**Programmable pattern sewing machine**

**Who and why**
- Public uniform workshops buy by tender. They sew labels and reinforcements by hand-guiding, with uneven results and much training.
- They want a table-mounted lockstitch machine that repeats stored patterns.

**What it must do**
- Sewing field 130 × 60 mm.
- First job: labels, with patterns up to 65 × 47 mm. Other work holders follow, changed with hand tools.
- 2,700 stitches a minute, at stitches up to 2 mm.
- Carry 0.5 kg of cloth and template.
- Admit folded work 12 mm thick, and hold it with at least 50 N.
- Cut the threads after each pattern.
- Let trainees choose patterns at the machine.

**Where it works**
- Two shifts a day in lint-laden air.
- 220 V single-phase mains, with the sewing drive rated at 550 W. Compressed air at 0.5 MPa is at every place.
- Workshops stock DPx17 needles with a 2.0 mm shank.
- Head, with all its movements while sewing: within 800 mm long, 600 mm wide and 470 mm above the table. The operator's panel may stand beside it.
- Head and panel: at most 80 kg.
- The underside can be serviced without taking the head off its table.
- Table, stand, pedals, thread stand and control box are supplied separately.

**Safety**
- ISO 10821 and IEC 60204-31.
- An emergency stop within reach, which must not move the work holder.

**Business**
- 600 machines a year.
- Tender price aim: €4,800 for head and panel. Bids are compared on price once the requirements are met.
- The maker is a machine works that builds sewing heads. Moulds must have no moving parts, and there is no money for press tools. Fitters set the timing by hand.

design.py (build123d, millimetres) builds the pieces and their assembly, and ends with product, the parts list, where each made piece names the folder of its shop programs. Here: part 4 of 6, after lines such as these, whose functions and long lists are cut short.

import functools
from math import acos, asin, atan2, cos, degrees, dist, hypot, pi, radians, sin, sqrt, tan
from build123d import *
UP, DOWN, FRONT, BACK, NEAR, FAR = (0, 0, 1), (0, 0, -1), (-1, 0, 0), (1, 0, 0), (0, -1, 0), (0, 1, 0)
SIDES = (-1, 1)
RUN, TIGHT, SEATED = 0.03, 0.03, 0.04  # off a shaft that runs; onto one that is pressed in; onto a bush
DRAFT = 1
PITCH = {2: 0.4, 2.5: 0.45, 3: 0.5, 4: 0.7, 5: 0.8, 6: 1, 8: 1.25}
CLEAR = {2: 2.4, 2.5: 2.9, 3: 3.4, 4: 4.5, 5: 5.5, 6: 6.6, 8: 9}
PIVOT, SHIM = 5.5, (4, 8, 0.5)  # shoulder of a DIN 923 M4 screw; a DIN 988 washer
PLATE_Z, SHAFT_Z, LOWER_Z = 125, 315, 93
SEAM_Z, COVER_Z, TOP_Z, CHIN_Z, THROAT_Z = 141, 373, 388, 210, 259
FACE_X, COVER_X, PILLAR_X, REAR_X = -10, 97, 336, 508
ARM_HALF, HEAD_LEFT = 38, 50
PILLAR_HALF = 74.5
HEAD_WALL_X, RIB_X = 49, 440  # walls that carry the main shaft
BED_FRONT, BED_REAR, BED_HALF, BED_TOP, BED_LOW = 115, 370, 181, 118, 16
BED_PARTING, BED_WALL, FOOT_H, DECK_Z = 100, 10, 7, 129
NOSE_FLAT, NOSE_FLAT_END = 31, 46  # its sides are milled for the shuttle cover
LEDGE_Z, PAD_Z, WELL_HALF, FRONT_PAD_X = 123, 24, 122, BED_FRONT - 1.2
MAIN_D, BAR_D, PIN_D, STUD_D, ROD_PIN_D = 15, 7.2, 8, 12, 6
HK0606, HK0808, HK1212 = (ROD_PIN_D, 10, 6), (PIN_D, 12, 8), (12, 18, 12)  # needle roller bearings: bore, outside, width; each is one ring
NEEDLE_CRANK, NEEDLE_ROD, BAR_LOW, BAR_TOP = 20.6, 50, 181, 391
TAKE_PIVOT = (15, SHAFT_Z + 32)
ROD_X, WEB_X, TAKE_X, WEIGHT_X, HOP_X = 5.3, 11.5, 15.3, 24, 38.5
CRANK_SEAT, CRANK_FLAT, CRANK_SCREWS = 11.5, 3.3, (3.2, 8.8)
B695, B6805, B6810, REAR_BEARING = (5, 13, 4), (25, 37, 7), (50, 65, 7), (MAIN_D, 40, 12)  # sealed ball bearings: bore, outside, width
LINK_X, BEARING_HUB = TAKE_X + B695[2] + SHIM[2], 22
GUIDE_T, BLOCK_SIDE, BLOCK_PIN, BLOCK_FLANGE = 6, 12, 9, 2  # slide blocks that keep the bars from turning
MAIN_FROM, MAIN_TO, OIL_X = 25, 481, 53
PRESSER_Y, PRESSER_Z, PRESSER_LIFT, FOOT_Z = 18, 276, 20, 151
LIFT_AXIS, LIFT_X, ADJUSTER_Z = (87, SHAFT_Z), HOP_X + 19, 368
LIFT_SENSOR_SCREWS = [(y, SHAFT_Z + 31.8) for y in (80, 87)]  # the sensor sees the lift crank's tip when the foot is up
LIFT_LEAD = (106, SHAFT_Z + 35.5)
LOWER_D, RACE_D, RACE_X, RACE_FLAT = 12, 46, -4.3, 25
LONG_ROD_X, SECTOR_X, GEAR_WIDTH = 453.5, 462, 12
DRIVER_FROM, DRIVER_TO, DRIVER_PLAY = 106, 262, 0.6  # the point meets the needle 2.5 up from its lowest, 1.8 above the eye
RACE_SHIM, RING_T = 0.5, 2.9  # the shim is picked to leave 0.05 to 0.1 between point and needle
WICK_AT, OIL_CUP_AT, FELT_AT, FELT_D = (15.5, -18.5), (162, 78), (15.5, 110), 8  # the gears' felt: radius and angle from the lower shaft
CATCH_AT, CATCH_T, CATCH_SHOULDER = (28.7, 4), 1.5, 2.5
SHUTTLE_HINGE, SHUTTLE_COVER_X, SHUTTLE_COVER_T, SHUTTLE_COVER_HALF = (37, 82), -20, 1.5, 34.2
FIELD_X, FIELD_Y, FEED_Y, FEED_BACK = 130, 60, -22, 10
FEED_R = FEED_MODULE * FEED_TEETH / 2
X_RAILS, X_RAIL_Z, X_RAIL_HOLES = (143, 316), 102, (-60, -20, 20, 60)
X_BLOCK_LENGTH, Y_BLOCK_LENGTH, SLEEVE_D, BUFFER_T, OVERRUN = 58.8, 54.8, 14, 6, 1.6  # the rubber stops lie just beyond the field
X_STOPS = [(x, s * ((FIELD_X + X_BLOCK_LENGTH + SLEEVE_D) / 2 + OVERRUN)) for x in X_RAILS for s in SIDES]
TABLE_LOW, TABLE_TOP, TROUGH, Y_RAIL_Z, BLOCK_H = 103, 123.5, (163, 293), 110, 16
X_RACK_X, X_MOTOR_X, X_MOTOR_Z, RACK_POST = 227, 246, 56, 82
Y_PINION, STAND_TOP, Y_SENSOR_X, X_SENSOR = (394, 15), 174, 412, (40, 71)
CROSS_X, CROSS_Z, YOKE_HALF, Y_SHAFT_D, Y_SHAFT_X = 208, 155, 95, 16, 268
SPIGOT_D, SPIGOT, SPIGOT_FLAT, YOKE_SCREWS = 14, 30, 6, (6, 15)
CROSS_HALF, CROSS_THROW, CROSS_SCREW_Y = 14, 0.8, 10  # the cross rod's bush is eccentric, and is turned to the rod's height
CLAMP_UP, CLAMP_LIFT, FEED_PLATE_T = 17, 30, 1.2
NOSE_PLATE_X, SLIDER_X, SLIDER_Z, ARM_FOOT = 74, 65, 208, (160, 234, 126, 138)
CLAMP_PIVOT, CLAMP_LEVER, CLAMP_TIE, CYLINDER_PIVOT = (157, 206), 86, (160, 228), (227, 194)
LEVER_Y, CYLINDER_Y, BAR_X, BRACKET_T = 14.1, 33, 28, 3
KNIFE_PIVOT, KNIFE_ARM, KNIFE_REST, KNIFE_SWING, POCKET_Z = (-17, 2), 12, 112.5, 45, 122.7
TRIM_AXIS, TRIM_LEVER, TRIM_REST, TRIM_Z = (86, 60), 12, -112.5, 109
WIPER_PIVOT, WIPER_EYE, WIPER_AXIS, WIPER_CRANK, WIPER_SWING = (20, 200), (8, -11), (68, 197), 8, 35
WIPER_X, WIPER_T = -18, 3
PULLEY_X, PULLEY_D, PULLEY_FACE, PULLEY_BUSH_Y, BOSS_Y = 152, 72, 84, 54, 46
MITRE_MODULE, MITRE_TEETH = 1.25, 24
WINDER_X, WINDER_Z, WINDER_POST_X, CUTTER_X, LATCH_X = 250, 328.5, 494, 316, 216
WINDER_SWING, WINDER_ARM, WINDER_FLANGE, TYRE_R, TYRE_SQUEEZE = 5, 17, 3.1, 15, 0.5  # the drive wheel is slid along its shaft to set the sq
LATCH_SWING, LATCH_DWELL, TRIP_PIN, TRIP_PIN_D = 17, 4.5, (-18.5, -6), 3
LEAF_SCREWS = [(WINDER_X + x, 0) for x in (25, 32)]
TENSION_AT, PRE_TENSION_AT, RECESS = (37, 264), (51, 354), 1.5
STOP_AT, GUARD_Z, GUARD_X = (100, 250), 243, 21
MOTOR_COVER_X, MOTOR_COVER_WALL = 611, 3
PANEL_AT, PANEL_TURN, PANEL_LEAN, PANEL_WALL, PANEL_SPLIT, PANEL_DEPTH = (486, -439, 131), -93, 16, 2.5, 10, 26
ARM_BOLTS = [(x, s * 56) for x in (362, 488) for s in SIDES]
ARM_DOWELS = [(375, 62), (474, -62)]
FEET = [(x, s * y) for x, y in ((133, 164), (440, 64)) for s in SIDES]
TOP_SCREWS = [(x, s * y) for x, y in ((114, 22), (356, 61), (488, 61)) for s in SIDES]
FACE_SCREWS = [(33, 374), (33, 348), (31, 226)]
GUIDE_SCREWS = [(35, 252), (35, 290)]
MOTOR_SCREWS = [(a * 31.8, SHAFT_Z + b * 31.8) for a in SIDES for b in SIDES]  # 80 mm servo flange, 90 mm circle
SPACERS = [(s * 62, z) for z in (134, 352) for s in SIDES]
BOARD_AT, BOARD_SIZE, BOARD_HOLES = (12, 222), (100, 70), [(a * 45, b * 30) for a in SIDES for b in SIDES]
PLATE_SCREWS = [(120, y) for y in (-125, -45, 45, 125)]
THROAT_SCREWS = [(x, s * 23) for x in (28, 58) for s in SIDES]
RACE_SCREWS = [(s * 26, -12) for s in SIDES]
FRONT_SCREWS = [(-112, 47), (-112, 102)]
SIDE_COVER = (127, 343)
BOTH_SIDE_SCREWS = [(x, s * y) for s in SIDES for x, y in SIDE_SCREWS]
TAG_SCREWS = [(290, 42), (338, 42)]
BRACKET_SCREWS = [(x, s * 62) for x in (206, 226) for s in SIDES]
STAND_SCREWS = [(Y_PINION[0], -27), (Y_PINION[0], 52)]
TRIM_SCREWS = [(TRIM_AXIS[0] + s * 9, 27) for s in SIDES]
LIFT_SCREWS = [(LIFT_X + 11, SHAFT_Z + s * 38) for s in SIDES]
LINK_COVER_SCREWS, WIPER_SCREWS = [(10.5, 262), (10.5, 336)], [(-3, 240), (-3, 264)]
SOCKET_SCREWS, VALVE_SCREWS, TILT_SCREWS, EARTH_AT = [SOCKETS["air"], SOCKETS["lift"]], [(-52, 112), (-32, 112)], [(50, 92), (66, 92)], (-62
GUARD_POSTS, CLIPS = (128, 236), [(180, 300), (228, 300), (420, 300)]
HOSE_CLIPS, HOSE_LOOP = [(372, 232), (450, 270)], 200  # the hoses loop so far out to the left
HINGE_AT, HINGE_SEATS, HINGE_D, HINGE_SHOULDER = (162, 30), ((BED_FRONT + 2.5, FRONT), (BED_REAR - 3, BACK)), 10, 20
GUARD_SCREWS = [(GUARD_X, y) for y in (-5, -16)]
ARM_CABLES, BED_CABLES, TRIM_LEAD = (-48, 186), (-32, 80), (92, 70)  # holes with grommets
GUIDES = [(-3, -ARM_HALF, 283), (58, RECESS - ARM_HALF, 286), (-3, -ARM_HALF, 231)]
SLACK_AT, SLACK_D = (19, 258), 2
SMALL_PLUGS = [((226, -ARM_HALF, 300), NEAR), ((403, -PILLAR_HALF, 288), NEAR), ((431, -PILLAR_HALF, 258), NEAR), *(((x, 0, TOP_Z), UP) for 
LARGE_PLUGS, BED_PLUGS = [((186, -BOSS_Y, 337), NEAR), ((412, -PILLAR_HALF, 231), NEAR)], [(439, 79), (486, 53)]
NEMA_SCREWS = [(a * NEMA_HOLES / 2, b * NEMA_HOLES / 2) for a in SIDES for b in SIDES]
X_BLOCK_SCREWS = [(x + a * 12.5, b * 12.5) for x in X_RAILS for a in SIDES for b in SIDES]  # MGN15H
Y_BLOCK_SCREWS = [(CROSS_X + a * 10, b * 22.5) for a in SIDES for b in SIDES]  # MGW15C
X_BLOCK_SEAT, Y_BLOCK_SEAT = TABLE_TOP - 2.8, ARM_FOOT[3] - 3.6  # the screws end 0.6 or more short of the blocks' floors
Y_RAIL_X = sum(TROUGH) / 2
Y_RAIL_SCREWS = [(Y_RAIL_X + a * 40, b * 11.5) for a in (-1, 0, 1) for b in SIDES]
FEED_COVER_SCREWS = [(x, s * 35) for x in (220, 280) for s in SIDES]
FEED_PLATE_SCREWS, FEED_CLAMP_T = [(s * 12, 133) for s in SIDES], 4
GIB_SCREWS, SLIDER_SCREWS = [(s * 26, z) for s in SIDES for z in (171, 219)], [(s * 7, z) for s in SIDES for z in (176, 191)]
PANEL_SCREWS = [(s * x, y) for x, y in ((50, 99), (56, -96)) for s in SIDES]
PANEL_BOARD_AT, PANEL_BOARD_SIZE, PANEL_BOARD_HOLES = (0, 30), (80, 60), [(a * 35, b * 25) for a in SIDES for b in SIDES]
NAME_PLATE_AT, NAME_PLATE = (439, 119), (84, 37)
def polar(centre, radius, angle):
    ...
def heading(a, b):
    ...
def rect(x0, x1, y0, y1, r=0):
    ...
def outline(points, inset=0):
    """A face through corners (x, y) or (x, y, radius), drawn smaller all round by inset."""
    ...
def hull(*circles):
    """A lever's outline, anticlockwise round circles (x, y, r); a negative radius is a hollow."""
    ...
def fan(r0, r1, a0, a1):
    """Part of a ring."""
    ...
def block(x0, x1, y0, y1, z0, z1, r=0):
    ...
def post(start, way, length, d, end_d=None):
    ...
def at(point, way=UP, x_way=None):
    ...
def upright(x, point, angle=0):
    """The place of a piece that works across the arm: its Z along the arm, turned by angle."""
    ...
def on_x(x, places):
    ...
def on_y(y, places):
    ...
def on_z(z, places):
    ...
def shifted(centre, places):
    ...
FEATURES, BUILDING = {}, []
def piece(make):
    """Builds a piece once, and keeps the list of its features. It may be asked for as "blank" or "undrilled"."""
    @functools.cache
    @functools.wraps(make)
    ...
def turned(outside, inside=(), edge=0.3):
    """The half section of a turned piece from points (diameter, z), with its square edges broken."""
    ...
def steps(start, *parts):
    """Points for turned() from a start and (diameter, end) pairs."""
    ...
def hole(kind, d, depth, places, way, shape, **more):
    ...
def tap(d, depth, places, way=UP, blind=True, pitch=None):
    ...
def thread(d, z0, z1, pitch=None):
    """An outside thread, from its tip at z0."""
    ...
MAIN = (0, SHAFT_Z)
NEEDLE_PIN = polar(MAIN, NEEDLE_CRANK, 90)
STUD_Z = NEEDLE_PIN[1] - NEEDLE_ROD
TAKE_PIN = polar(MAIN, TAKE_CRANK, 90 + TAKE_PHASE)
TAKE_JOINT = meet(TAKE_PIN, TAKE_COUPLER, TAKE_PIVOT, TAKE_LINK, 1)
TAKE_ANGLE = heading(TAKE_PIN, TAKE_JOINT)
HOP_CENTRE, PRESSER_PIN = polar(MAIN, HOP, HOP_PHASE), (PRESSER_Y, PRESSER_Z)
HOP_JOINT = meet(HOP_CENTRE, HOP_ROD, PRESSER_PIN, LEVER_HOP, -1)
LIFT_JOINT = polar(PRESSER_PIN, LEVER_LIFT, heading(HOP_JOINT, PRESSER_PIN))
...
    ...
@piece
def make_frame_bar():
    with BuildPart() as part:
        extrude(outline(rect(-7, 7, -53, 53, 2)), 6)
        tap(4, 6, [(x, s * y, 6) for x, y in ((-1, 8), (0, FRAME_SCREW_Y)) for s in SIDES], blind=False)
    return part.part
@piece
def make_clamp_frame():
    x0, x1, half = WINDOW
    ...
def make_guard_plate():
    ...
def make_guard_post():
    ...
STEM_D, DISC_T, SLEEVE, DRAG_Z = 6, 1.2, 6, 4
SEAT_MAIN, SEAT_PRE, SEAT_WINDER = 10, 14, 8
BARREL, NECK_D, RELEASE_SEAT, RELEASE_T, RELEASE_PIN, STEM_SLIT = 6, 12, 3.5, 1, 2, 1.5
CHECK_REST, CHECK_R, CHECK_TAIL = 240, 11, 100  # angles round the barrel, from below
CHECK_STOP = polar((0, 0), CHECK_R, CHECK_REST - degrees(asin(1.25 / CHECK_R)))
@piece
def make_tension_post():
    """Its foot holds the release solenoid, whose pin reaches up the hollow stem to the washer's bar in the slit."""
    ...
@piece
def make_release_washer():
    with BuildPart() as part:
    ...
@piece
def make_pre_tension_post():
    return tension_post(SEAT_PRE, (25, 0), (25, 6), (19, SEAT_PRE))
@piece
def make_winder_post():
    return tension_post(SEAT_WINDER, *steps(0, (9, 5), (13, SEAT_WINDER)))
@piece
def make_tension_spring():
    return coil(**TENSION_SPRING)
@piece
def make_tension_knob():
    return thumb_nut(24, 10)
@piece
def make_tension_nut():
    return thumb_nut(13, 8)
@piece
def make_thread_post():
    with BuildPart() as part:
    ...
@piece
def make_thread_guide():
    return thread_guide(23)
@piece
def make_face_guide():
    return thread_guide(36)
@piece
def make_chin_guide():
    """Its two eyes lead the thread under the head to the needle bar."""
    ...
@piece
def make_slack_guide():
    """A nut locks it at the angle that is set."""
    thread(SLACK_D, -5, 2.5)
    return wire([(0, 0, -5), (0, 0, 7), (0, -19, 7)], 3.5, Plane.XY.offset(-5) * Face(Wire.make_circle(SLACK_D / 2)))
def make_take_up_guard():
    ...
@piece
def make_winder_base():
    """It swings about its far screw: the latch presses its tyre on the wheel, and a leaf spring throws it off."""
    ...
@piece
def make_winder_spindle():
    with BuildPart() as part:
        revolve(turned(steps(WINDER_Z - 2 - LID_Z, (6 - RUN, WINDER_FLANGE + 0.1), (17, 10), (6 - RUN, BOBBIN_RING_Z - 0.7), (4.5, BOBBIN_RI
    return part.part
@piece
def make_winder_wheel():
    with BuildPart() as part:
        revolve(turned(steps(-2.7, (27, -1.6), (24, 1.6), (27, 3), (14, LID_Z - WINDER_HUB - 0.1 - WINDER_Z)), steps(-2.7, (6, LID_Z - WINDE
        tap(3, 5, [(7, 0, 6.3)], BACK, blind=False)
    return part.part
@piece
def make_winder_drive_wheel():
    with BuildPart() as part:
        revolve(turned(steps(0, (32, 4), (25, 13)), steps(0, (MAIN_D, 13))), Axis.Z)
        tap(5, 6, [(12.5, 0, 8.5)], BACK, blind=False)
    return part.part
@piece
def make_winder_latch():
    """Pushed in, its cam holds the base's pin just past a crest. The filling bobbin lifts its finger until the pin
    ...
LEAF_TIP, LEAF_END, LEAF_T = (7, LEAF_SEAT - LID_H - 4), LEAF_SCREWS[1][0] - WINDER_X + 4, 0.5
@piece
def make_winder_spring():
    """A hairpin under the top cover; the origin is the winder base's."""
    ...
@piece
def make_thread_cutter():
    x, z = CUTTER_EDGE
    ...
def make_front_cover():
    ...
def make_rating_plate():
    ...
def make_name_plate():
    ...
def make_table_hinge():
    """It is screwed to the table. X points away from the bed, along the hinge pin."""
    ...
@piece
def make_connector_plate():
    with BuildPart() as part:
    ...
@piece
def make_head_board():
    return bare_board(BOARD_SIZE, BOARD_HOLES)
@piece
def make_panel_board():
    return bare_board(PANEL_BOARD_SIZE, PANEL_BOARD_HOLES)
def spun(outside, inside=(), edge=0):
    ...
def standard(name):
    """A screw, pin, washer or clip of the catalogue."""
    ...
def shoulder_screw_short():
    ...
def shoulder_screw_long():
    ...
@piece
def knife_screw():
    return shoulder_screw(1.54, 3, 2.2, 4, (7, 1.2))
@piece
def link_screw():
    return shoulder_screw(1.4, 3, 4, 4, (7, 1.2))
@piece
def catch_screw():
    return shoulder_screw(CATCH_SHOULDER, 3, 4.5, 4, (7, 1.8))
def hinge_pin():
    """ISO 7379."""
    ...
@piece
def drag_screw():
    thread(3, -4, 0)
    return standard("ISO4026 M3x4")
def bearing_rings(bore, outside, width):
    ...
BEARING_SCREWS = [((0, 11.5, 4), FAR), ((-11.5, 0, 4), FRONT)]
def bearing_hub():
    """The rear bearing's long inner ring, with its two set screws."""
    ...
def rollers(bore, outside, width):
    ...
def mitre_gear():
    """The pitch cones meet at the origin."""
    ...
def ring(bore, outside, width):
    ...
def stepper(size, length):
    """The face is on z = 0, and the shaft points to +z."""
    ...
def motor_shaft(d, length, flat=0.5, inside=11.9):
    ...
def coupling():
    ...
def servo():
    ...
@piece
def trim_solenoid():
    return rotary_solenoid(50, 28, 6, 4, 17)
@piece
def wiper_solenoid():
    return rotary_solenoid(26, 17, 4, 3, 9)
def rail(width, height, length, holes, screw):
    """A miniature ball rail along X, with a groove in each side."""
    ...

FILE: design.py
def rail_block(rail_width, rail_height, width, length, holes, screw, deep):
    with BuildPart() as part:
        add(block(-length / 2, length / 2, -width / 2, width / 2, 4, BLOCK_H, 1))
        with BuildPart(mode=Mode.SUBTRACT):
            add(block(-40, 40, -rail_width / 2 - 0.03, rail_width / 2 + 0.03, 0, rail_height + 0.5))
            add([block(-40, 40, *sorted((s * (rail_width / 2 - 0.95), s * width)), rail_height - 3.97, rail_height - 2.03) for s in SIDES], mode=Mode.SUBTRACT)
        hole("tap", screw, deep, on_z(BLOCK_H, holes), UP, steps(1, (screw, -deep)))
        BUILDING[-1]["threads"] += [{"male": False, "d": screw, "pitch": PITCH[screw], "from": [*p, BLOCK_H], "to": [*p, BLOCK_H - deep]} for p in holes]
    return part.part


@piece
def x_rail():  # MGN15
    return rail(15, 10, 190, [(y, 0) for y in X_RAIL_HOLES], 3)


@piece
def x_block():
    return rail_block(15, 10, 32, X_BLOCK_LENGTH, [(a * 12.5, b * 12.5) for a in SIDES for b in SIDES], 3, 4)


@piece
def y_rail():  # MGW15
    return rail(42, 9.5, 117, shifted((-Y_RAIL_X, 0), Y_RAIL_SCREWS), 4)


@piece
def y_block():
    return rail_block(42, 9.5, 60, Y_BLOCK_LENGTH, shifted((-CROSS_X, 0), Y_BLOCK_SCREWS), 4, 4.2)


def rubber_plug(d, head, high=2, stem=5):
    return spun([(d - 0.6, -stem), (d + 0.1, 1 - stem), (d + 0.1, 0), (head, 0), (head, 0.3 * high), (0.75 * head, 0.8 * high), (0.4 * head, high)])


def grommet(d, bore, rim, length):
    return spun(steps(-length, (d + 0.2, 0), (rim, 1.5)), steps(-length, (bore, 1.5)), 0.3)


CHECK_COIL, CHECK_EYE, CHECK_Z = 7, 17.5, BARREL + 2.2


def check_spring():
    """Three free coils round the post's neck. The tail stands in the barrel, and the arm, on X, rests on a stop pin until the thread lifts it."""
    tail = CHECK_TAIL - CHECK_REST
    with BuildPart() as part:
        revolve(turned(steps(BARREL, (2 * CHECK_COIL + 0.5, SEAT_MAIN - 0.2)), steps(BARREL, (2 * CHECK_COIL - 0.5, SEAT_MAIN - 0.2)), 0), Axis.Z)
        add([post((CHECK_COIL, 0, CHECK_Z), BACK, CHECK_EYE - CHECK_COIL - 1.5, 0.5), Pos(CHECK_EYE, 0, CHECK_Z) * Solid.make_torus(1.5, 0.3)])
        add([post((*polar((0, 0), CHECK_COIL, tail), BARREL + 0.4), (*polar((0, 0), 1, tail), 0), CHECK_R - CHECK_COIL, 0.5), post((*polar((0, 0), CHECK_R, tail), BARREL + 0.8), DOWN, 3.3, 0.6)])
    return part.part


def bar_cap():
    return spun([(14.1, -5), (14.1, 0), (17, 0), (17, 4), (13, 7)]) - post((0, 0, -5), UP, 10, 9)


def hexagon(across_flats, z0, z1):
    return Solid.extrude(Pos(0, 0, z0) * outline([polar((0, 0), across_flats / sqrt(3), 60 * k) for k in range(6)]), (0, 0, z1 - z0))


def thin_nut(d, pitch, across_flats, high):
    with BuildPart() as part:
        add(hexagon(across_flats, 0, high))
        tap(d, high, [(0, 0, high)], blind=False, pitch=pitch)
    return part.part


@piece
def pivot_nut():
    return thin_nut(4, PITCH[4], 7, 2)


@piece
def slack_nut():
    return thin_nut(SLACK_D, PITCH[SLACK_D], 4, 1.6)


@piece
def sensor_nut():
    return thin_nut(8, 1, 13, 4)


@piece
def switch_nut():
    return thin_nut(16, 1, 19, 3)


@piece
def socket_nut():
    return thin_nut(12, 1, 15, 3)


def spacer(d, across_flats, length, stud):
    with BuildPart() as part:
        add([hexagon(across_flats, 0, length), post((0, 0, 0), DOWN, stud, d)])
        thread(d, -stud, 0)
        tap(d, 1.9 * d, [(0, 0, length)])
    return part.part


SPACER_LENGTH, STANDOFF = MOTOR_COVER_DEPTH - MOTOR_COVER_WALL, 8


@piece
def cover_spacer():
    return spacer(5, 8, SPACER_LENGTH, 8)


@piece
def board_standoff():
    return spacer(3, 5.5, STANDOFF, 5)


def threaded(d, pitch, tip, *above):
    """A fitting with a threaded stem from tip to z = 0."""
    with BuildPart() as part:
        revolve(turned([(d, tip), (d, 0), *above], edge=0.4), Axis.Z)
        thread(d, tip, 0, pitch)
    return part.part


@piece
def rubber_foot():
    return threaded(6, 1, -10, (20, 0), (19, FOOT_H))


@piece
def origin_sensor():
    return threaded(8, 1, -34, (6, 0), (6, 6))


@piece
def oil_cup():
    """An elbow; X points up."""
    with BuildPart() as part:
        add(threaded(8, 1.25, -9, *steps(0, (11, 13))))
        add([post((-6.5, 0, 13), BACK, 23, 16), post((16.5, 0, 13), BACK, 3, 17)])
    return part.part


@piece
def stop_switch():
    return threaded(16, 1, -24, *steps(0, (22, 5), (17, 8)), (27, 8), (27, 11), (22, 13))


@piece
def socket():
    return threaded(12, 1, -9, *steps(0, (16, 2), (12, 10)))


@piece
def stepper_socket():
    return threaded(16, 1, -9, *steps(0, (19, 2), (15, 10)))


@piece
def air_inlet():
    return threaded(12, 1, -9, *steps(0, (16, 3), (10, 12)))


def sector_of(r0, r1, a0, a1, z0, z1):
    return Solid.extrude(Pos(0, 0, z0) * fan(r0, r1, a0, a1), (0, 0, z1 - z0))

def shuttle():
    play = degrees(DRIVER_PLAY / 2 / 18)
    ends = DRIVER_TO + play - 360, DRIVER_FROM - play
    with BuildPart() as part:
        add([sector_of(15, RACE_D / 2, *ends, RACE_X + 0.03, -0.65), post((0, 0, -2), UP, 1.35, 30.4), post((0, 0, -2), DOWN, 13, 3)])
        extrude(Plane.XY.offset(-2) * outline([polar((0, 0), RACE_D / 2 - 0.1, ends[0] + 1), polar((0, 0), 22, ends[0] - 12), polar((0, 0), 21, ends[0] + 1)]), 1.35)  # the point
        add(post((0, 0, -14), DOWN, 1.2, 4.4))
    return part.part


def bobbin_case():
    with BuildPart() as part:
        revolve(turned(steps(-13.9, (27.4, -2.1)), steps(-13.9, (3.06, -2.1)), 0), Axis.Z)
        revolve(turned(steps(-13.4, (26.4, -2)), steps(-13.4, (5.2, -2)), 0), Axis.Z, mode=Mode.SUBTRACT)
        add(block(-2.1, 2.1, 13.4, 22.5, -7.1, -5.1))
    return part.part


BOBBIN_H, NEEDLE_LENGTH = 10.5, 43.3


def bobbin():
    return spun(steps(0, (25.5, 0.7), (8, BOBBIN_H - 0.7), (25.5, BOBBIN_H)), steps(0, (6.06, BOBBIN_H)))


def needle():
    """DPx17; the butt is on z = 0."""
    return spun([(0.2, -NEEDLE_LENGTH), (1.1, 4 - NEEDLE_LENGTH), (1.1, -18), (2, -15), (2, 0)])


CYLINDER_BODY, CLAMP_PORT, LIFT_PORT = (9, 52), 17, 45  # the lift port looks inward
TIE_ANGLE = heading(CLAMP_PIVOT, CLAMP_TIE)


def cylinder_at(lift):
    """From pin to pin, with the frame lifted so far from where it stands."""
    swing = asin((SLIDER_Z + lift - CLAMP_PIVOT[1]) / CLAMP_LEVER) - asin((SLIDER_Z - CLAMP_PIVOT[1]) / CLAMP_LEVER)
    return dist(CYLINDER_PIVOT, polar(CLAMP_PIVOT, dist(CLAMP_PIVOT, CLAMP_TIE), TIE_ANGLE - degrees(swing)))


def cylinder_eye(z0, z1):
    return Solid.extrude(Plane.YZ.offset(-2.5) * hull((0, z0, 6), (0, z1, 6)), (5, 0, 0)) - post((-3, 0, z0), BACK, 6, PIVOT)


PISTON_Z = 24


@piece
def air_cylinder():
    """Z runs from the pivot to the rod, X outward."""
    with BuildPart() as part:
        add([block(-13, 13, -13, 13, *CYLINDER_BODY, 2.5), cylinder_eye(0, CYLINDER_BODY[0])])
        add([post((0, 0, PISTON_Z + cylinder_at(CLAMP_LIFT - CLAMP_UP) - CYLINDER_LENGTH - 0.02), UP, 16, 20), post((0, 0, PISTON_Z), UP, 30, PIN_D + 0.05)], mode=Mode.SUBTRACT)
        tap(5, 4, [(13, 0, CLAMP_PORT)], BACK, blind=False)
        tap(5, 4, [(-13, 0, LIFT_PORT)], FRONT, blind=False)
    return part.part


def cylinder_rod():
    with BuildPart() as part:
        add([post((0, 0, PISTON_Z), UP, 6, 19.95), post((0, 0, PISTON_Z), UP, CYLINDER_LENGTH - PISTON_Z - 9, PIN_D), cylinder_eye(CYLINDER_LENGTH, CYLINDER_LENGTH - 5)])
        add(hexagon(11, CYLINDER_LENGTH - 14, CYLINDER_LENGTH - 9))
    return part.part


@piece
def air_elbow():
    with BuildPart() as part:
        revolve(turned(steps(-3.5, (5, 0), (9, 3), (12, 13)), edge=0.8), Axis.Z)
        add(post((0, 0, 8), BACK, 14, 9))
        thread(5, -3.5, 0)
    return part.part


def bellows():
    """Open below; X runs from the clamp arm to the feed cover's rim."""
    folds, z0 = 12, ARM_FOOT[2] + 0.3
    x = [ARM_FOOT[1] + (BELLOWS_END - ARM_FOOT[1]) * k / (2 * folds) for k in range(2 * folds + 1)]

    def skin(inset):
        ends = [x[0] + inset / 2] + x[1:-1] + [x[-1] - inset / 2]
        return Solid.make_loft([Plane.YZ.offset(u) * outline(rect(inset + k % 2 * 4 - BELLOWS_HALF, BELLOWS_HALF - inset - k % 2 * 4, z0 - inset, BELLOWS_TOP - inset - k % 2 * 4)).outer_wire() for k, u in enumerate(ends)], ruled=True)
    with BuildPart() as part:
        add(skin(0))
        add(skin(1), mode=Mode.SUBTRACT)
    return part.part


def box_on_two_screws(x0, x1, half, high, spread):
    with BuildPart() as part:
        add(block(x0, x1, -half, half, 0, high, 1))
        add([post((x, 0, 0), UP, high, CLEAR[3]) for x in (0, spread)], mode=Mode.SUBTRACT)
    return part.part


VALVE_PORTS, VALVE_END = [(10, 9, 8), (30, 9, 8)], 62


@piece
def air_valve():
    with BuildPart() as part:
        add(box_on_two_screws(-8, VALVE_END, 9, 15, VALVE_SCREWS[1][0] - VALVE_SCREWS[0][0]))
        tap(5, 4, VALVE_PORTS, FAR, blind=False)
    return part.part


@piece
def air_branch():
    with BuildPart() as part:
        revolve(turned(steps(-3.5, (5, 0), (9, 8)), edge=0.8), Axis.Z)
        add(block(-9, 9, -4.5, 4.5, 7, 20, 4))
        thread(5, -3.5, 0)
    return part.part


CLIP_T = 1.5


def cable_clip():
    with BuildPart() as part:
        add([block(-5, 5, -5, 9, 0, CLIP_T), post((-5, 12, 6.5), BACK, 10, 13)])
        add([post((-5, 12, 6.5), BACK, 10, 10.6), post((0, 0, 0), UP, 2, CLEAR[4])], mode=Mode.SUBTRACT)
    return part.part


def ring_terminal():
    with BuildPart() as part:
        extrude(hull((0, 0, 4.2), (0, -11, 2)), 0.8)
        add(post((0, 0, 0), UP, 1, 4.3), mode=Mode.SUBTRACT)
    return part.part


def display():
    with BuildPart() as part:
        add([block(-53, 53, -85, 85, -PANEL_WALL - 5.5, -PANEL_WALL), block(-49.6, 49.6, -81.6, 81.6, -PANEL_WALL, -0.6, 1.5)])
    return part.part


def table_plug():
    return spun(steps(0, (11, 12), (20, 42), (16, 50)), edge=0.8)

# ---------------------------------------------------------------- places

def aimed(points, way=UP):
    return [at(p, way) for p in points]


def fed(points):
    """Points of the carriage, where it stands."""
    return [(x, y + FEED_Y, z) for x, y, z in points]


def within(place, points, way=UP):
    return [place * at(p, way) for p in points]


FEED = Pos(0, FEED_Y, 0)
FACE_PLACE, REAR_PLACE = at((FACE_X, 0, 0), FRONT, NEAR), upright(REAR_X, (0, 0))
WEIGHT_PLACE, THROW_PLACE = upright(WEIGHT_X, MAIN), upright(RIB_X, MAIN)
HUB_PLACE = upright(RIB_X - BEARING_HUB, MAIN)
PULLEY_PLACE = at((PULLEY_X, 0, SHAFT_Z), NEAR, UP) * Rot(0, 0, 180 / MITRE_TEETH)
PINION_PLACE = upright(SECTOR_X + GEAR_WIDTH, LOWER, PINION_ANGLE) * Rot(180, 0, 0)
LIFT_ANGLE = heading(LIFT_AXIS, LIFT_PIN)
LIFT_CRANK_PLACE, LIFT_MOTOR_PLACE = upright(HOP_X + 3.2, LIFT_AXIS, LIFT_ANGLE), at((LIFT_X, *LIFT_AXIS), FRONT, FAR)
X_PINION_ANGLE = 90 - degrees(FEED_Y / FEED_R)
X_PINION_PLACE, X_MOTOR_PLACE = upright(X_RACK_X - 5, (0, X_MOTOR_Z), X_PINION_ANGLE), at((X_MOTOR_X, 0, X_MOTOR_Z), FRONT, FAR)
Y_PINION_PLACE, Y_MOTOR_PLACE = at((*Y_PINION, CROSS_Z - 5), UP, NEAR), at((*Y_PINION, STAND_TOP), DOWN, NEAR)
SWING_PLACE = Pos(*TRIM_AXIS, SWING_Z) * Rot(0, 0, TRIM_REST)
WIPER_LEVER_X = WIPER_X - 5.1
WIPER_CRANK_X = WIPER_LEVER_X - SHIM[2]  # it stands clear of the base, and a shim raises the link's other end
WIPER_SHAFT = WIPER_X + WIPER_T - WIPER_CRANK_X
WIPER_PLACE, WIPER_CRANK_PLACE = upright(WIPER_LEVER_X, WIPER_PIVOT), upright(WIPER_CRANK_X, WIPER_AXIS, heading(WIPER_AXIS, WIPER_PIN))
CYLINDERS = [at((CYLINDER_PIVOT[0], FEED_Y + s * CYLINDER_Y, CYLINDER_PIVOT[1]), CYLINDER_WAY, (0, s, 0)) for s in SIDES]
TENSIONS = [(at((TENSION_AT[0], RECESS - ARM_HALF, TENSION_AT[1]), NEAR, DOWN), SEAT_MAIN), (at(on_y(-ARM_HALF, [PRE_TENSION_AT])[0], NEAR, DOWN), SEAT_PRE), (at((WINDER_POST_X, 0, LID_Z), UP, FAR), SEAT_WINDER)]
SPRING_PLACES = [place * Pos(0, 0, seat + 2 * DISC_T + RELEASE_T * (n == 0)) for n, (place, seat) in enumerate(TENSIONS)]
NUT_PLACES = [place * Pos(0, 0, TENSION_SPRING["fitted_length"]) for place in SPRING_PLACES]
BARREL_PLACE, CHIN_PLACE = TENSIONS[0][0], at(CHIN_SEAT, CHIN_OUT, (0, CHIN_OUT[2], -CHIN_OUT[1]))
CHECK_PLACE = BARREL_PLACE * Rot(0, 0, CHECK_REST)
BAR_BUSHES = [Pos(0, 0, TOP_Z - 25), Pos(0, 0, CHIN_Z + 6), Pos(0, PRESSER_Y, CHIN_Z + 6)]
LINK_BEARINGS = [upright(TAKE_X, TAKE_JOINT), upright(LINK_X, TAKE_PIVOT)]
STUDS = [(0, STUD_Z), PRESSER_PIN]
CATCH_X = RACE_X - RING_T
CATCH_PLACES = [at((CATCH_X - CATCH_T * (s > 0), *p), (s, 0, 0), (0, s, 0)) for s, p in zip(SIDES, shifted(LOWER, CATCHES))]
COVER_HINGES = [at((SHUTTLE_HINGE[0], s * NOSE_FLAT, SHUTTLE_HINGE[1]), (0, s, 0)) for s in SIDES]
TABLE_HINGES = [at((x, *HINGE_AT), way) for x, way in HINGE_SEATS]
NAME_OUT = (0, BED_OUT[1], -BED_OUT[2])
NAME_PLACE = at((NAME_PLATE_AT[0], (NAME_PLATE_AT[1] - BED_PARTING) * tan(radians(DRAFT)) - STERN_HALF, NAME_PLATE_AT[1]), NAME_OUT, BACK)
GUIDE_PLACES = [at(p, NEAR, way) for p, way in zip(GUIDES, (BACK, FRONT, BACK))]
FACE_GUIDE_PLACE = FACE_PLACE * at(*FACE_GUIDE, (FACE_GUIDE[1][2], 0, -FACE_GUIDE[1][0]))
CLIP_PLACES = [at((x, ARM_HALF if x < PILLAR_X else PILLAR_HALF, z), FAR, BACK) for x, z in CLIPS + HOSE_CLIPS]
HOOD_CLIP_PLACE = at(on_y(HEAD_LEFT + HOOD_T, LINK_COVER_SCREWS)[1], FAR, DOWN)  # under the link cover's upper screw
SLACK_PLACE = at(on_y(-ARM_HALF, [SLACK_AT])[0], NEAR, BACK)
TAG_PLACE = at(on_bed(BED_HALF, [(sum(x for x, _ in TAG_SCREWS) / 2, TAG_SCREWS[0][1])])[0], BED_OUT, BACK)
BOARD_X, FRONT_COVER_X, PANEL_BOARD_LOW = REAR_X + STANDOFF, FRONT_PAD_X - 2, PANEL_BOARD_Z + 2
X_SENSOR_PLACE, Y_SENSOR_PLACE = at((X_MOTOR_X, *X_SENSOR), BACK, UP), at((Y_SENSOR_X, Y_PINION[1] - 35, CROSS_Z), NEAR, UP)
PANEL_FEET = [(PANEL_PLACE * Pos(s * 37, wedge_low(depth), -depth)).position for depth in (35, WEDGE_DEPTH - 11) for s in SIDES]
PLUG_AT, PLUG_WAY = (600, -412, 10), (0.8, -0.6, 0)  # behind the panel
TIE_END, FACE_WHEEL_X = CYLINDER_Y - 2.55, WINDER_X + TYRE_R - TYRE_SQUEEZE
ELBOWS = [p * at((13, 0, CLAMP_PORT), BACK, DOWN) for p in CYLINDERS] + [at((p * Pos(-13, 0, LIFT_PORT)).position, (0, -s, 0), (1, 0, 0.2)) for p, s in zip(CYLINDERS, SIDES)]
VALVE_PLACE = upright(REAR_X, VALVE_SCREWS[0])
BRANCHES = [VALVE_PLACE * at(p, FAR, BACK) for p in VALVE_PORTS]

# What the catalogue sells: its name there, and each copy's place
FASTENERS = {
    "Arm bolt": ("ISO4762 M8x30", aimed(on_z(DECK_Z, ARM_BOLTS), DOWN)),
    "Stop pin": ("ISO2338 8x20", aimed(on_z(X_RAIL_Z - 9, X_STOPS))),
    "Arm dowel": ("ISO2338 8x20", aimed(on_z(SEAM_Z - 10, ARM_DOWELS))),
    "Servo screw": ("ISO4762 M5x16", aimed(on_x(REAR_X + 8, MOTOR_SCREWS), BACK)),
    "Top cover screw": ("ISO4762 M4x16", aimed(on_z(COVER_Z + LID_SEAT, TOP_SCREWS))),
    "Face cover screw": ("ISO4762 M4x20", aimed(on_x(FACE_X - FACE_SEAT, FACE_SCREWS), FRONT)),
    "Motor cover screw": ("ISO7380 M5x10", aimed(on_x(MOTOR_COVER_X, SPACERS), BACK)),
    "Front cover screw": ("ISO7380 M4x8", aimed(on_x(FRONT_COVER_X, FRONT_SCREWS), FRONT)),
    "Side cover screw": ("ISO7380 M4x8", aimed(on_z(BED_TOP + 1.5, BOTH_SIDE_SCREWS))),
    "Link cover screw": ("ISO7380 M4x8", aimed(on_y(HEAD_LEFT + HOOD_T, LINK_COVER_SCREWS[:1]), FAR) + [HOOD_CLIP_PLACE * Pos(0, 0, CLIP_T)]),
    "Rating plate screw": ("ISO7045 M2x4", within(TAG_PLACE, [(s * 24, 0, 0.5) for s in SIDES])),
    "Work plate screw": ("ISO10642 M3x8", aimed(on_z(PLATE_Z, PLATE_SCREWS))),
    "Throat plate screw": ("ISO10642 M3x10", aimed(on_z(PLATE_Z, THROAT_SCREWS))),
    "Guard plate screw": ("ISO7380 M5x25", aimed([(x, 0, GUARD_Z) for x in GUARD_POSTS], DOWN)),
    "Take-up guard screw": ("ISO7380 M4x8", aimed(on_z(TOP_Z + 2, GUARD_SCREWS))),
    "Thread guide screw": ("ISO7380 M3x6", [p * Pos(0, 0, 1) for p in (*GUIDE_PLACES, FACE_GUIDE_PLACE, CHIN_PLACE)]),
    "Stud guide screw": ("ISO4762 M3x12", aimed(on_x(FACE_X - GUIDE_T, GUIDE_SCREWS), FRONT)),
    "Link joint screw, thread lock": ("ISO7380 M5x8", aimed([(TAKE_X, *TAKE_JOINT)], FRONT)),
    "Link pivot screw, thread lock": ("ISO7380 M5x10", aimed([(LINK_X, *TAKE_PIVOT)], FRONT)),
    "Bearing set screw, thread lock": ("ISO4026 M5x5", [HUB_PLACE * at(*screw) * Pos(0, 0, 1) for screw in BEARING_SCREWS]),
    "Check spring stop": ("ISO2338 2x6", within(BARREL_PLACE, [(*CHECK_STOP, BARREL - 3)])),
    "Counterweight set screw, thread lock": ("ISO4026 M6x10", within(WEIGHT_PLACE, [(SHAFT_FLAT + 10, 0, WEIGHT_T / 2)], BACK)),
    "Coupling set screw, thread lock": ("ISO4026 M6x10", aimed([(MAIN_TO + s * COUPLING_SCREW, 0, SHAFT_Z + SHAFT_FLAT + 10) for s in SIDES])),
    "Crank set screw, thread lock": ("ISO4026 M4x6", within(upright(WEIGHT_X, TAKE_PIN), [(CRANK_FLAT + 6, 0, z) for z in CRANK_SCREWS], BACK)),
    "Eccentric set screw, thread lock": ("ISO4026 M6x8", [THROW_PLACE * at((0, 0, ECCENTRIC_SCREW), way) * Pos(0, 0, SHAFT_FLAT + 8) for way in (FAR, FRONT)]),
    "Drive wheel set screw, thread lock": ("ISO4026 M5x5", aimed([(FACE_WHEEL_X + 8.5, 0, SHAFT_Z + (MAIN_D - RUN) / 2 + 5)])),
    "Mitre gear pin": ("ISO2338 4x22", [Pos(PULLEY_X + MITRE_PIN, 0, SHAFT_Z - 11), PULLEY_PLACE * at((-11, 0, MITRE_PIN), BACK)]),
    "Hand pulley washer": ("ISO7089 M8", aimed([(PULLEY_X, 3 - PULLEY_FACE, SHAFT_Z)], NEAR)),
    "Hand pulley screw": ("ISO7380 M8x16", aimed([(PULLEY_X, 1.4 - PULLEY_FACE, SHAFT_Z)], NEAR)),
    "Stud set screw, thread lock": ("ISO4026 M5x10", aimed(on_x(-(BAR_D - RUN) / 2 - 10, STUDS), FRONT)),
    "Needle set screw": ("ISO4026 M3x3", aimed([(0, -4, BAR_LOW + 4)], NEAR)),
    "Presser foot set screw": ("ISO4026 M4x5", aimed([(0, PRESSER_Y + (BAR_D - RUN) / 2 + 5, FOOT_Z + sum(FOOT_BOSS) / 2)], FAR)),
    "Lift crank set screw, thread lock": ("ISO4026 M4x5", within(LIFT_CRANK_PLACE, [(-8.5, 0, 5)], FRONT)),
    "Lift motor screw": ("ISO4762 M4x12", within(LIFT_MOTOR_PLACE, on_z(-8, NEMA_SCREWS), DOWN)),
    "Lift bracket screw": ("ISO4762 M5x10", aimed(on_y(HEAD_LEFT + 4, LIFT_SCREWS), FAR)),
    "Lift sensor screw": ("ISO4762 M3x12", aimed(on_x(LIFT_X - 12, LIFT_SENSOR_SCREWS), FRONT)),
    "Rock pin clip": ("DIN6799 6", [upright(LONG_ROD_X - 0.95, ROCK_PIN)]),
    "Sector clip": ("DIN6799 9", [upright(SECTOR_X - 1.22, SECTOR_AXIS)]),
    "Pinion pin": ("ISO2338 4x18", within(PINION_PLACE, [(0, 9, 1.5 * GEAR_WIDTH)], NEAR)),
    "Collar set screw, thread lock": ("ISO4026 M4x4", aimed([(LOWER_BUSH_X + 34.1 + 4.5, 0, LOWER_Z - (LOWER_D - RUN) / 2 - 4)], DOWN)),
    "Driver clamp screw, thread lock": ("ISO4762 M5x16", aimed([(DRIVER_SCREW[1], DRIVER_SCREW[0], LOWER_Z + DRIVER_LUG[2])])),
    "Race screw": ("ISO4762 M3x35", aimed(on_x(RACE_FRONT, shifted(LOWER, RACE_SCREWS)), FRONT)),
    "Fixed knife washer": ("ISO7089 M2", aimed(on_z(POCKET_Z - 0.5, KNIFE_SCREWS), DOWN)),
    "Fixed knife screw, thread lock": ("ISO7045 M2x3", aimed(on_z(POCKET_Z - 0.8, KNIFE_SCREWS), DOWN)),
    "Swing lever set screw, thread lock": ("ISO4026 M3x5", within(SWING_PLACE, [(-7.5, 0, -3)], FRONT)),
    "Solenoid plate screw": ("ISO7380 M4x8", aimed(on_z(TRIM_Z + 3, TRIM_SCREWS))),
    "Trimmer solenoid screw": ("ISO7380 M4x8", aimed(on_z(TRIM_Z + 3, shifted(TRIM_AXIS, [(s * 17, 0) for s in SIDES])))),
    "Wiper base screw": ("ISO7380 M4x8", aimed(on_y(HEAD_LEFT + WIPER_T, WIPER_SCREWS), FAR)),
    "Wiper solenoid screw": ("ISO7380 M3x6", aimed(on_x(WIPER_X, shifted(WIPER_AXIS, [(s * 9, 0) for s in SIDES])), FRONT)),
    "Wiper crank set screw, thread lock": ("ISO4026 M3x4", within(WIPER_CRANK_PLACE, [(-5.5, 0, 2.5)], FRONT)),
    "Wiper wire set screw": ("ISO4026 M3x3", within(WIPER_PLACE, [(WIRE_AT[0] - WIRE_D / 2 - 3, WIRE_AT[1] + 4.5, 2.5)], FRONT)),
    "X rail screw": ("ISO4762 M3x12", aimed([(x, y, X_RAIL_Z + 5.5) for y in X_RAIL_HOLES for x in X_RAILS])),
    "X block screw, thread lock": ("ISO7380 M3x6", aimed(fed(on_z(X_BLOCK_SEAT, X_BLOCK_SCREWS)))),
    "X rack screw": ("ISO4762 M5x40", aimed(fed([(X_RACK_X, s * RACK_POST, X_RACK_LOW + RACK_STEP) for s in SIDES]), DOWN)),
    "X motor screw": ("ISO4762 M4x12", within(X_MOTOR_PLACE, on_z(-8, NEMA_SCREWS), DOWN)),
    "X bracket screw, thread lock": ("ISO4762 M6x14", aimed(on_z(PAD_Z - 4, BRACKET_SCREWS), DOWN)),
    "Feed pinion set screw, thread lock": ("ISO4026 M4x5", [p * at(*screw) for p in (X_PINION_PLACE, Y_PINION_PLACE) for screw in (((8.5, 0, 15), BACK), ((0, 9, 15), FAR))]),
    "Y rail screw": ("ISO4762 M4x10", aimed(fed(on_z(Y_RAIL_Z + 5, Y_RAIL_SCREWS)))),
    "Y block screw, thread lock": ("ISO4762 M4x12", aimed(fed(on_z(Y_BLOCK_SEAT, Y_BLOCK_SCREWS)))),
    "Y motor screw": ("ISO4762 M4x16", within(Y_MOTOR_PLACE, on_z(-8, NEMA_SCREWS), DOWN)),
    "Motor stand screw": ("ISO4762 M5x16", aimed(on_z(SEAM_Z + 8, STAND_SCREWS))),
    "Cross rod set screw, thread lock": ("ISO4026 M4x5", aimed([(CROSS_X, s * (YOKE_HALF - 4.5), CROSS_Z + (LOWER_D - RUN) / 2 + 5) for s in SIDES])),
    "Yoke set screw, thread lock": ("ISO4026 M6x10", aimed([(Y_SHAFT_X - x, -SPIGOT_FLAT - 10, CROSS_Z) for x in YOKE_SCREWS], NEAR)),
    "Cross bush set screw, thread lock": ("ISO4026 M4x5", aimed(fed([(CROSS_X - CROSS_THROW, s * CROSS_SCREW_Y, CROSS_Z + 14) for s in SIDES]))),
    "Feed cover screw, thread lock": ("ISO7380 M3x6", aimed(fed(on_z(TABLE_TOP + FEED_COVER_T, FEED_COVER_SCREWS)))),
    "Feed plate screw, thread lock": ("ISO4762 M4x12", aimed(fed(on_x(ARM_FOOT[0] - FEED_PLATE_T - FEED_CLAMP_T, FEED_PLATE_SCREWS)), FRONT)),
    "Lever pin": ("ISO2338 8x40", aimed(fed(on_y(-20, [CLAMP_PIVOT])), FAR)),
    "Gib screw": ("ISO4762 M3x20", aimed(fed(on_x(NOSE_PLATE_X - 14, GIB_SCREWS)), FRONT)),
    "Slider screw": ("ISO4762 M4x10", aimed(fed(on_x(SLIDER_X - BRACKET_T, SLIDER_SCREWS)), FRONT)),
    "Frame bar screw, thread lock": ("ISO7380 M4x8", within(FEED * FRAME_PLACE, on_z(BAR_TOP_Z + BRACKET_T, FRAME_BAR_SCREWS))),
    "Clamp frame screw, thread lock": ("ISO10642 M4x8", within(FEED * FRAME_PLACE, [(BAR_X, s * FRAME_SCREW_Y, 0) for s in SIDES], DOWN)),
    "Winder fitting screw": ("ISO7380 M3x6", aimed([(CUTTER_X, 0, LID_Z + 1)]) + aimed(on_z(COVER_Z + LEAF_SEAT - LEAF_T, LEAF_SCREWS), DOWN)),
    "Trip pin": ("ISO2338 3x8", aimed(on_z(LID_Z + 0.2, shifted((WINDER_X, 0), [TRIP_PIN])))),
    "Winder wheel set screw, thread lock": ("ISO4026 M3x4", aimed([(WINDER_X, -(6 - RUN) / 2 - 4, WINDER_Z + 6.3)], NEAR)),
    "Connector plate screw": ("ISO4762 M4x10", aimed(on_x(REAR_X + 2, SOCKET_SCREWS), BACK)),
    "Earth screw": ("ISO4762 M4x10", aimed(on_x(REAR_X + 1.3, [EARTH_AT]), BACK)),
    "Head board screw": ("ISO4762 M3x6", aimed(on_x(BOARD_X + 1.6, shifted(BOARD_AT, BOARD_HOLES)), BACK)),
    "Valve screw": ("ISO4762 M3x20", aimed(on_x(REAR_X + 15, VALVE_SCREWS), BACK)),
    "Tilt switch screw": ("ISO4762 M3x12", aimed(on_x(REAR_X + 7, TILT_SCREWS), BACK)),
    "Cable clip screw": ("ISO7380 M4x8", [p * Pos(0, 0, CLIP_T) for p in CLIP_PLACES]),
    "Panel screw": ("TAPPING 2.9x13", within(PANEL_PLACE, on_z(-PANEL_DEPTH, PANEL_SCREWS), DOWN)),
    "Panel board screw": ("TAPPING 2.2x6.5", within(PANEL_PLACE, on_z(PANEL_BOARD_LOW + 1.6, shifted(PANEL_BOARD_AT, PANEL_BOARD_HOLES)))),
}
SHORT_PIVOTS = COVER_HINGES[:1] + aimed([(HOP_X + 0.1, *HOP_JOINT), (HOP_X + 0.1, *LIFT_JOINT), (HOP_X + 3.2, *LIFT_PIN), *on_x(WIPER_CRANK_X, [WIPER_JOINT, WIPER_PIN])], FRONT) + aimed(on_z(LID_Z, WINDER_SCREWS)) + COVER_HINGES[1:]
LONG_PIVOTS = [at((LATCH_X, 0, LID_Z)), at((WIPER_X, *WIPER_PIVOT), FRONT)] + [at((x, FEED_Y + s * TIE_END, z), (0, s, 0)) for x, z in (CLAMP_TIE, CYLINDER_PIVOT) for s in SIDES]


def fastener(name):
    return standard(FASTENERS[name][0])


def places(name):
    return FASTENERS[name][1]


if __name__ == "__main__":
    main_outer, (hop_inner, hop_outer), (link_inner, link_outer) = bearing_rings(*REAR_BEARING)[1], bearing_rings(*B6805), bearing_rings(*B695)
    rod_inner, rod_outer = bearing_rings(*B6810)
    feed_rotor, felt, hinge_rubber = motor_shaft(PIN_D, 24), ring(BAR_FELT[0], BAR_FELT[1] + 0.2, BAR_FELT[2]), ring(HINGE_D - 0.2, 20.4, HINGE_SHOULDER - 3)
    small_plug, large_plug, sleeve, buffer = rubber_plug(10, 14), rubber_plug(20, 24), ring(7.8, SLEEVE_D, 11), block(-BUFFER_T / 2, BUFFER_T / 2, -25, 25, 0, 13)
    mitre, small_rollers, large_rollers, large_grommet = mitre_gear(), rollers(*HK0606), rollers(*HK0808), grommet(24, 20.5, 25.5, 10)
    cover_washer, catch_washer = ring(5.6, 10, SHUTTLE_COVER_HALF - SHUTTLE_COVER_T - NOSE_FLAT), ring(4.1, 7, CATCH_SHOULDER - CATCH_T - 0.1)
    disc, clip, spool = spun(steps(0, (18, DISC_T)), steps(0, (STEM_D + 0.2, DISC_T)), 0.4), cable_clip(), bobbin()
    panel_foot, rod = spun([(14, -PANEL_FOOT_H), (16, 0)]), cylinder_rod()

    assembly = Compound(children=[
        Location() * make_bed(),  # Bed-1
        Location() * make_arm(),  # Arm-1
        FACE_PLACE * make_face_cover(),  # Face cover-1
        Pos(0, 0, COVER_Z) * make_top_cover(),  # Top cover-1
        REAR_PLACE * make_motor_cover(),  # Motor cover-1
        upright(FRONT_COVER_X, (0, 0)) * make_front_cover(),  # Front cover-1
        Pos(0, 0, BED_TOP) * make_side_cover(),  # Side cover-1
        Pos(sum(SIDE_COVER), 0, BED_TOP) * Rot(0, 0, 180) * make_side_cover(),  # Side cover-2
        upright(HOOD_AT[0], HOOD_AT[1:]) * make_link_cover(),  # Link cover-1
        TAG_PLACE * make_rating_plate(),  # Rating plate-1
        NAME_PLACE * make_name_plate(),  # Name plate-1
        Pos(0, 0, LEDGE_Z) * make_work_plate(),  # Work plate-1
        Pos(0, 0, GUARD_Z) * make_guard_plate(),  # Guard plate-1
        *[Pos(x, 0, GUARD_Z + 3) * make_guard_post() for x in GUARD_POSTS],  # Guard post
        *[at(p, DOWN) * rubber_foot() for p in on_z(FOOT_H, FEET)],  # Rubber foot
        *[at(p, BACK) * cover_spacer() for p in on_x(REAR_X, SPACERS)],  # Cover spacer
        *[at(*p) * small_plug for p in SMALL_PLUGS],  # Small plug
        *[at(*p) * large_plug for p in LARGE_PLUGS + [(p, BED_OUT) for p in on_bed(STERN_HALF, BED_PLUGS)]],  # Large plug
        at((FACE_X - FACE_DEPTH, *FACE_SCREWS[1]), FRONT) * rubber_plug(10, 18, 3),  # Face plug-1
        Pos(0, 0, TOP_Z) * bar_cap(),  # Needle bar cap-1

        at(CUP_SEAT, CUP_OUT, (CUP_OUT[2], 0, -CUP_OUT[0])) * oil_cup(),  # Oil cup-1
        upright(SECTOR_X, GEAR_FELT) * spun(steps(0, (FELT_D + 0.2, REAR_X - SECTOR_X))),  # Gear felt-1
        *[p * hinge_pin() for p in TABLE_HINGES],  # Hinge pin
        *[p * Pos(0, 0, 3) * hinge_rubber for p in TABLE_HINGES],  # Hinge rubber
        *[at((x, HINGE_AT[0], 0), UP, way) * make_table_hinge() for x, way in HINGE_SEATS],  # Table hinge
        *[upright(REAR_X, p) * large_grommet for p in (ARM_CABLES, BED_CABLES)],  # Large grommet
        at((BED_FRONT, *TRIM_LEAD), FRONT) * grommet(8, 4.5, 11, 10),  # Small grommet-1

        at((REAR_X, *MAIN), FRONT, FAR) * servo(),  # Servo-1
        at((REAR_X, *MAIN), FRONT, UP) * motor_shaft(MAIN_D, REAR_X - MAIN_TO - 1, MAIN_D / 2 - SHAFT_FLAT),  # Servo rotor-1
        upright(MAIN_TO, MAIN) * coupling(),  # Coupling-1
        upright(MAIN_FROM, MAIN) * make_main_shaft(),  # Main shaft-1
        upright(HEAD_WALL_X, MAIN) * make_shaft_bush(),  # Shaft bush-1
        at((PULLEY_X, -PULLEY_BUSH_Y, SHAFT_Z), FAR) * make_shaft_bush(),  # Shaft bush-2
        HUB_PLACE * bearing_hub(),  # Main bearing inner ring-1
        upright(RIB_X - REAR_BEARING[2], MAIN) * main_outer,  # Main bearing outer ring-1
        upright(PULLEY_X, MAIN, 90) * mitre,  # Mitre gear-1
        PULLEY_PLACE * mitre,  # Pulley gear-1
        PULLEY_PLACE * make_pulley_shaft(),  # Pulley shaft-1
        PULLEY_PLACE * Pos(0, 0, PULLEY_FACE - PULLEY_H) * make_hand_pulley(),  # Hand pulley-1

        WEIGHT_PLACE * make_counterweight(),  # Counterweight-1
        upright(WEB_X, TAKE_PIN) * make_needle_crank(),  # Needle crank-1
        upright(ROD_X, NEEDLE_PIN, -90) * make_needle_rod(),  # Needle rod-1
        *[upright(ROD_X, p) * small_rollers for p in (NEEDLE_PIN, (0, STUD_Z))],  # Needle rod bearing
        *[upright(x, p) * large_rollers for x, p in ((TAKE_X + 0.3, TAKE_PIN), (LONG_ROD_X, ROCK_PIN))],  # Lever bearing
        upright(0, (0, STUD_Z)) * make_needle_bar_stud(),  # Needle bar stud-1
        Pos(0, 0, BAR_LOW) * make_needle_bar(),  # Needle bar-1
        Pos(0, 0, BAR_LOW) * Rot(0, 0, -45) * make_bar_guide(),  # Bar guide-1
        Pos(0, 0, BAR_LOW + 10) * needle(),  # Needle-1
        *[p * make_bar_bush() for p in BAR_BUSHES],  # Bar bush
        *[p * Pos(0, 0, 16 - BAR_FELT[2]) * felt for p in BAR_BUSHES],  # Bar felt
        upright(FACE_X - GUIDE_T, (0, 0)) * make_stud_guide(),  # Stud guide-1
        *[upright(FACE_X - GUIDE_T + 0.1, p) * make_slide_block() for p in STUDS],  # Slide block
        upright(TAKE_X, TAKE_PIN, TAKE_ANGLE) * make_take_up_lever(),  # Take-up lever-1
        upright(LINK_X, TAKE_PIVOT, heading(TAKE_PIVOT, TAKE_JOINT)) * make_take_up_link(),  # Take-up link-1
        upright(LINK_STUD_X, TAKE_PIVOT) * make_link_stud(),  # Link stud-1
        *[p * link_inner for p in LINK_BEARINGS],  # Link bearing inner ring
        *[p * link_outer for p in LINK_BEARINGS],  # Link bearing outer ring
        upright(LINK_X - SHIM[2], TAKE_JOINT) * ring(B695[0], 10, SHIM[2]),  # Link shim-1
        Pos(GUARD_X, 0, 0) * make_take_up_guard(),  # Take-up guard-1
        *[p * shoulder_screw_short() for p in SHORT_PIVOTS],  # Short shoulder screw
        *[p * shoulder_screw_long() for p in LONG_PIVOTS],  # Long shoulder screw
        *[upright(x, p) * pivot_nut() for x, p in ((HOP_X + 3.1, LIFT_JOINT), (WIPER_X + WIPER_T, WIPER_PIVOT))],  # Pivot lock nut

        upright(HOP_X + 0.1, HOP_CENTRE, heading(HOP_CENTRE, HOP_JOINT)) * make_hop_rod(),  # Hop rod-1
        upright(HOP_X, HOP_CENTRE) * hop_inner,  # Hop bearing inner ring-1
        upright(HOP_X, HOP_CENTRE) * hop_outer,  # Hop bearing outer ring-1
        upright(HOP_X - 3, PRESSER_PIN, heading(HOP_JOINT, PRESSER_PIN)) * make_presser_lever(),  # Presser lever-1
        upright(HOP_X + 0.1, LIFT_PIN, heading(LIFT_PIN, LIFT_JOINT)) * make_lift_link(),  # Lift link-1
        LIFT_CRANK_PLACE * make_lift_crank(),  # Lift crank-1
        at((LIFT_X, HEAD_LEFT, SHAFT_Z), FAR, BACK) * make_lift_bracket(),  # Lift bracket-1
        LIFT_MOTOR_PLACE * stepper(57, 66),  # Lift motor-1
        upright(LIFT_X - 12, LIFT_SENSOR_SCREWS[0]) * box_on_two_screws(-11, 12, 4, 8, LIFT_SENSOR_SCREWS[1][0] - LIFT_SENSOR_SCREWS[0][0]),  # Lift sensor-1
        at((LIFT_X, *LIFT_LEAD), BACK) * grommet(8, 4.5, 11, 4),  # Lead grommet-1
        upright(LIFT_X, LIFT_AXIS, LIFT_ANGLE) * Rot(0, 180, 0) * motor_shaft(PIN_D, 21),  # Lift rotor-1
        upright(0, PRESSER_PIN) * make_presser_stud(),  # Presser stud-1
        Pos(0, PRESSER_Y, FOOT_Z + FOOT_BOSS[0]) * make_presser_bar(),  # Presser bar-1
        Pos(0, 0, FOOT_Z) * make_presser_foot(),  # Presser foot-1
        Pos(0, PRESSER_Y, ADJUSTER_Z - PRESSER_SPRING["fitted_length"]) * make_presser_spring(),  # Presser spring-1
        Pos(0, PRESSER_Y, ADJUSTER_Z) * make_presser_adjuster(),  # Presser adjuster-1
        Pos(0, PRESSER_Y, TOP_Z) * make_adjuster_nut(),  # Adjuster nut-1

        THROW_PLACE * make_eccentric(),  # Eccentric-1
        upright(LONG_ROD_X + ROD_LIP, THROW_CENTRE) * rod_inner,  # Rod bearing inner ring-1
        upright(LONG_ROD_X + ROD_LIP, THROW_CENTRE) * rod_outer,  # Rod bearing outer ring-1
        upright(LONG_ROD_X, THROW_CENTRE, heading(THROW_CENTRE, ROCK_PIN)) * make_long_rod(),  # Long rod-1
        upright(SECTOR_X, SECTOR_AXIS, SECTOR_ANGLE) * make_sector(),  # Sector-1
        upright(SECTOR_X, SECTOR_AXIS) * rollers(*HK1212),  # Sector bearing-1
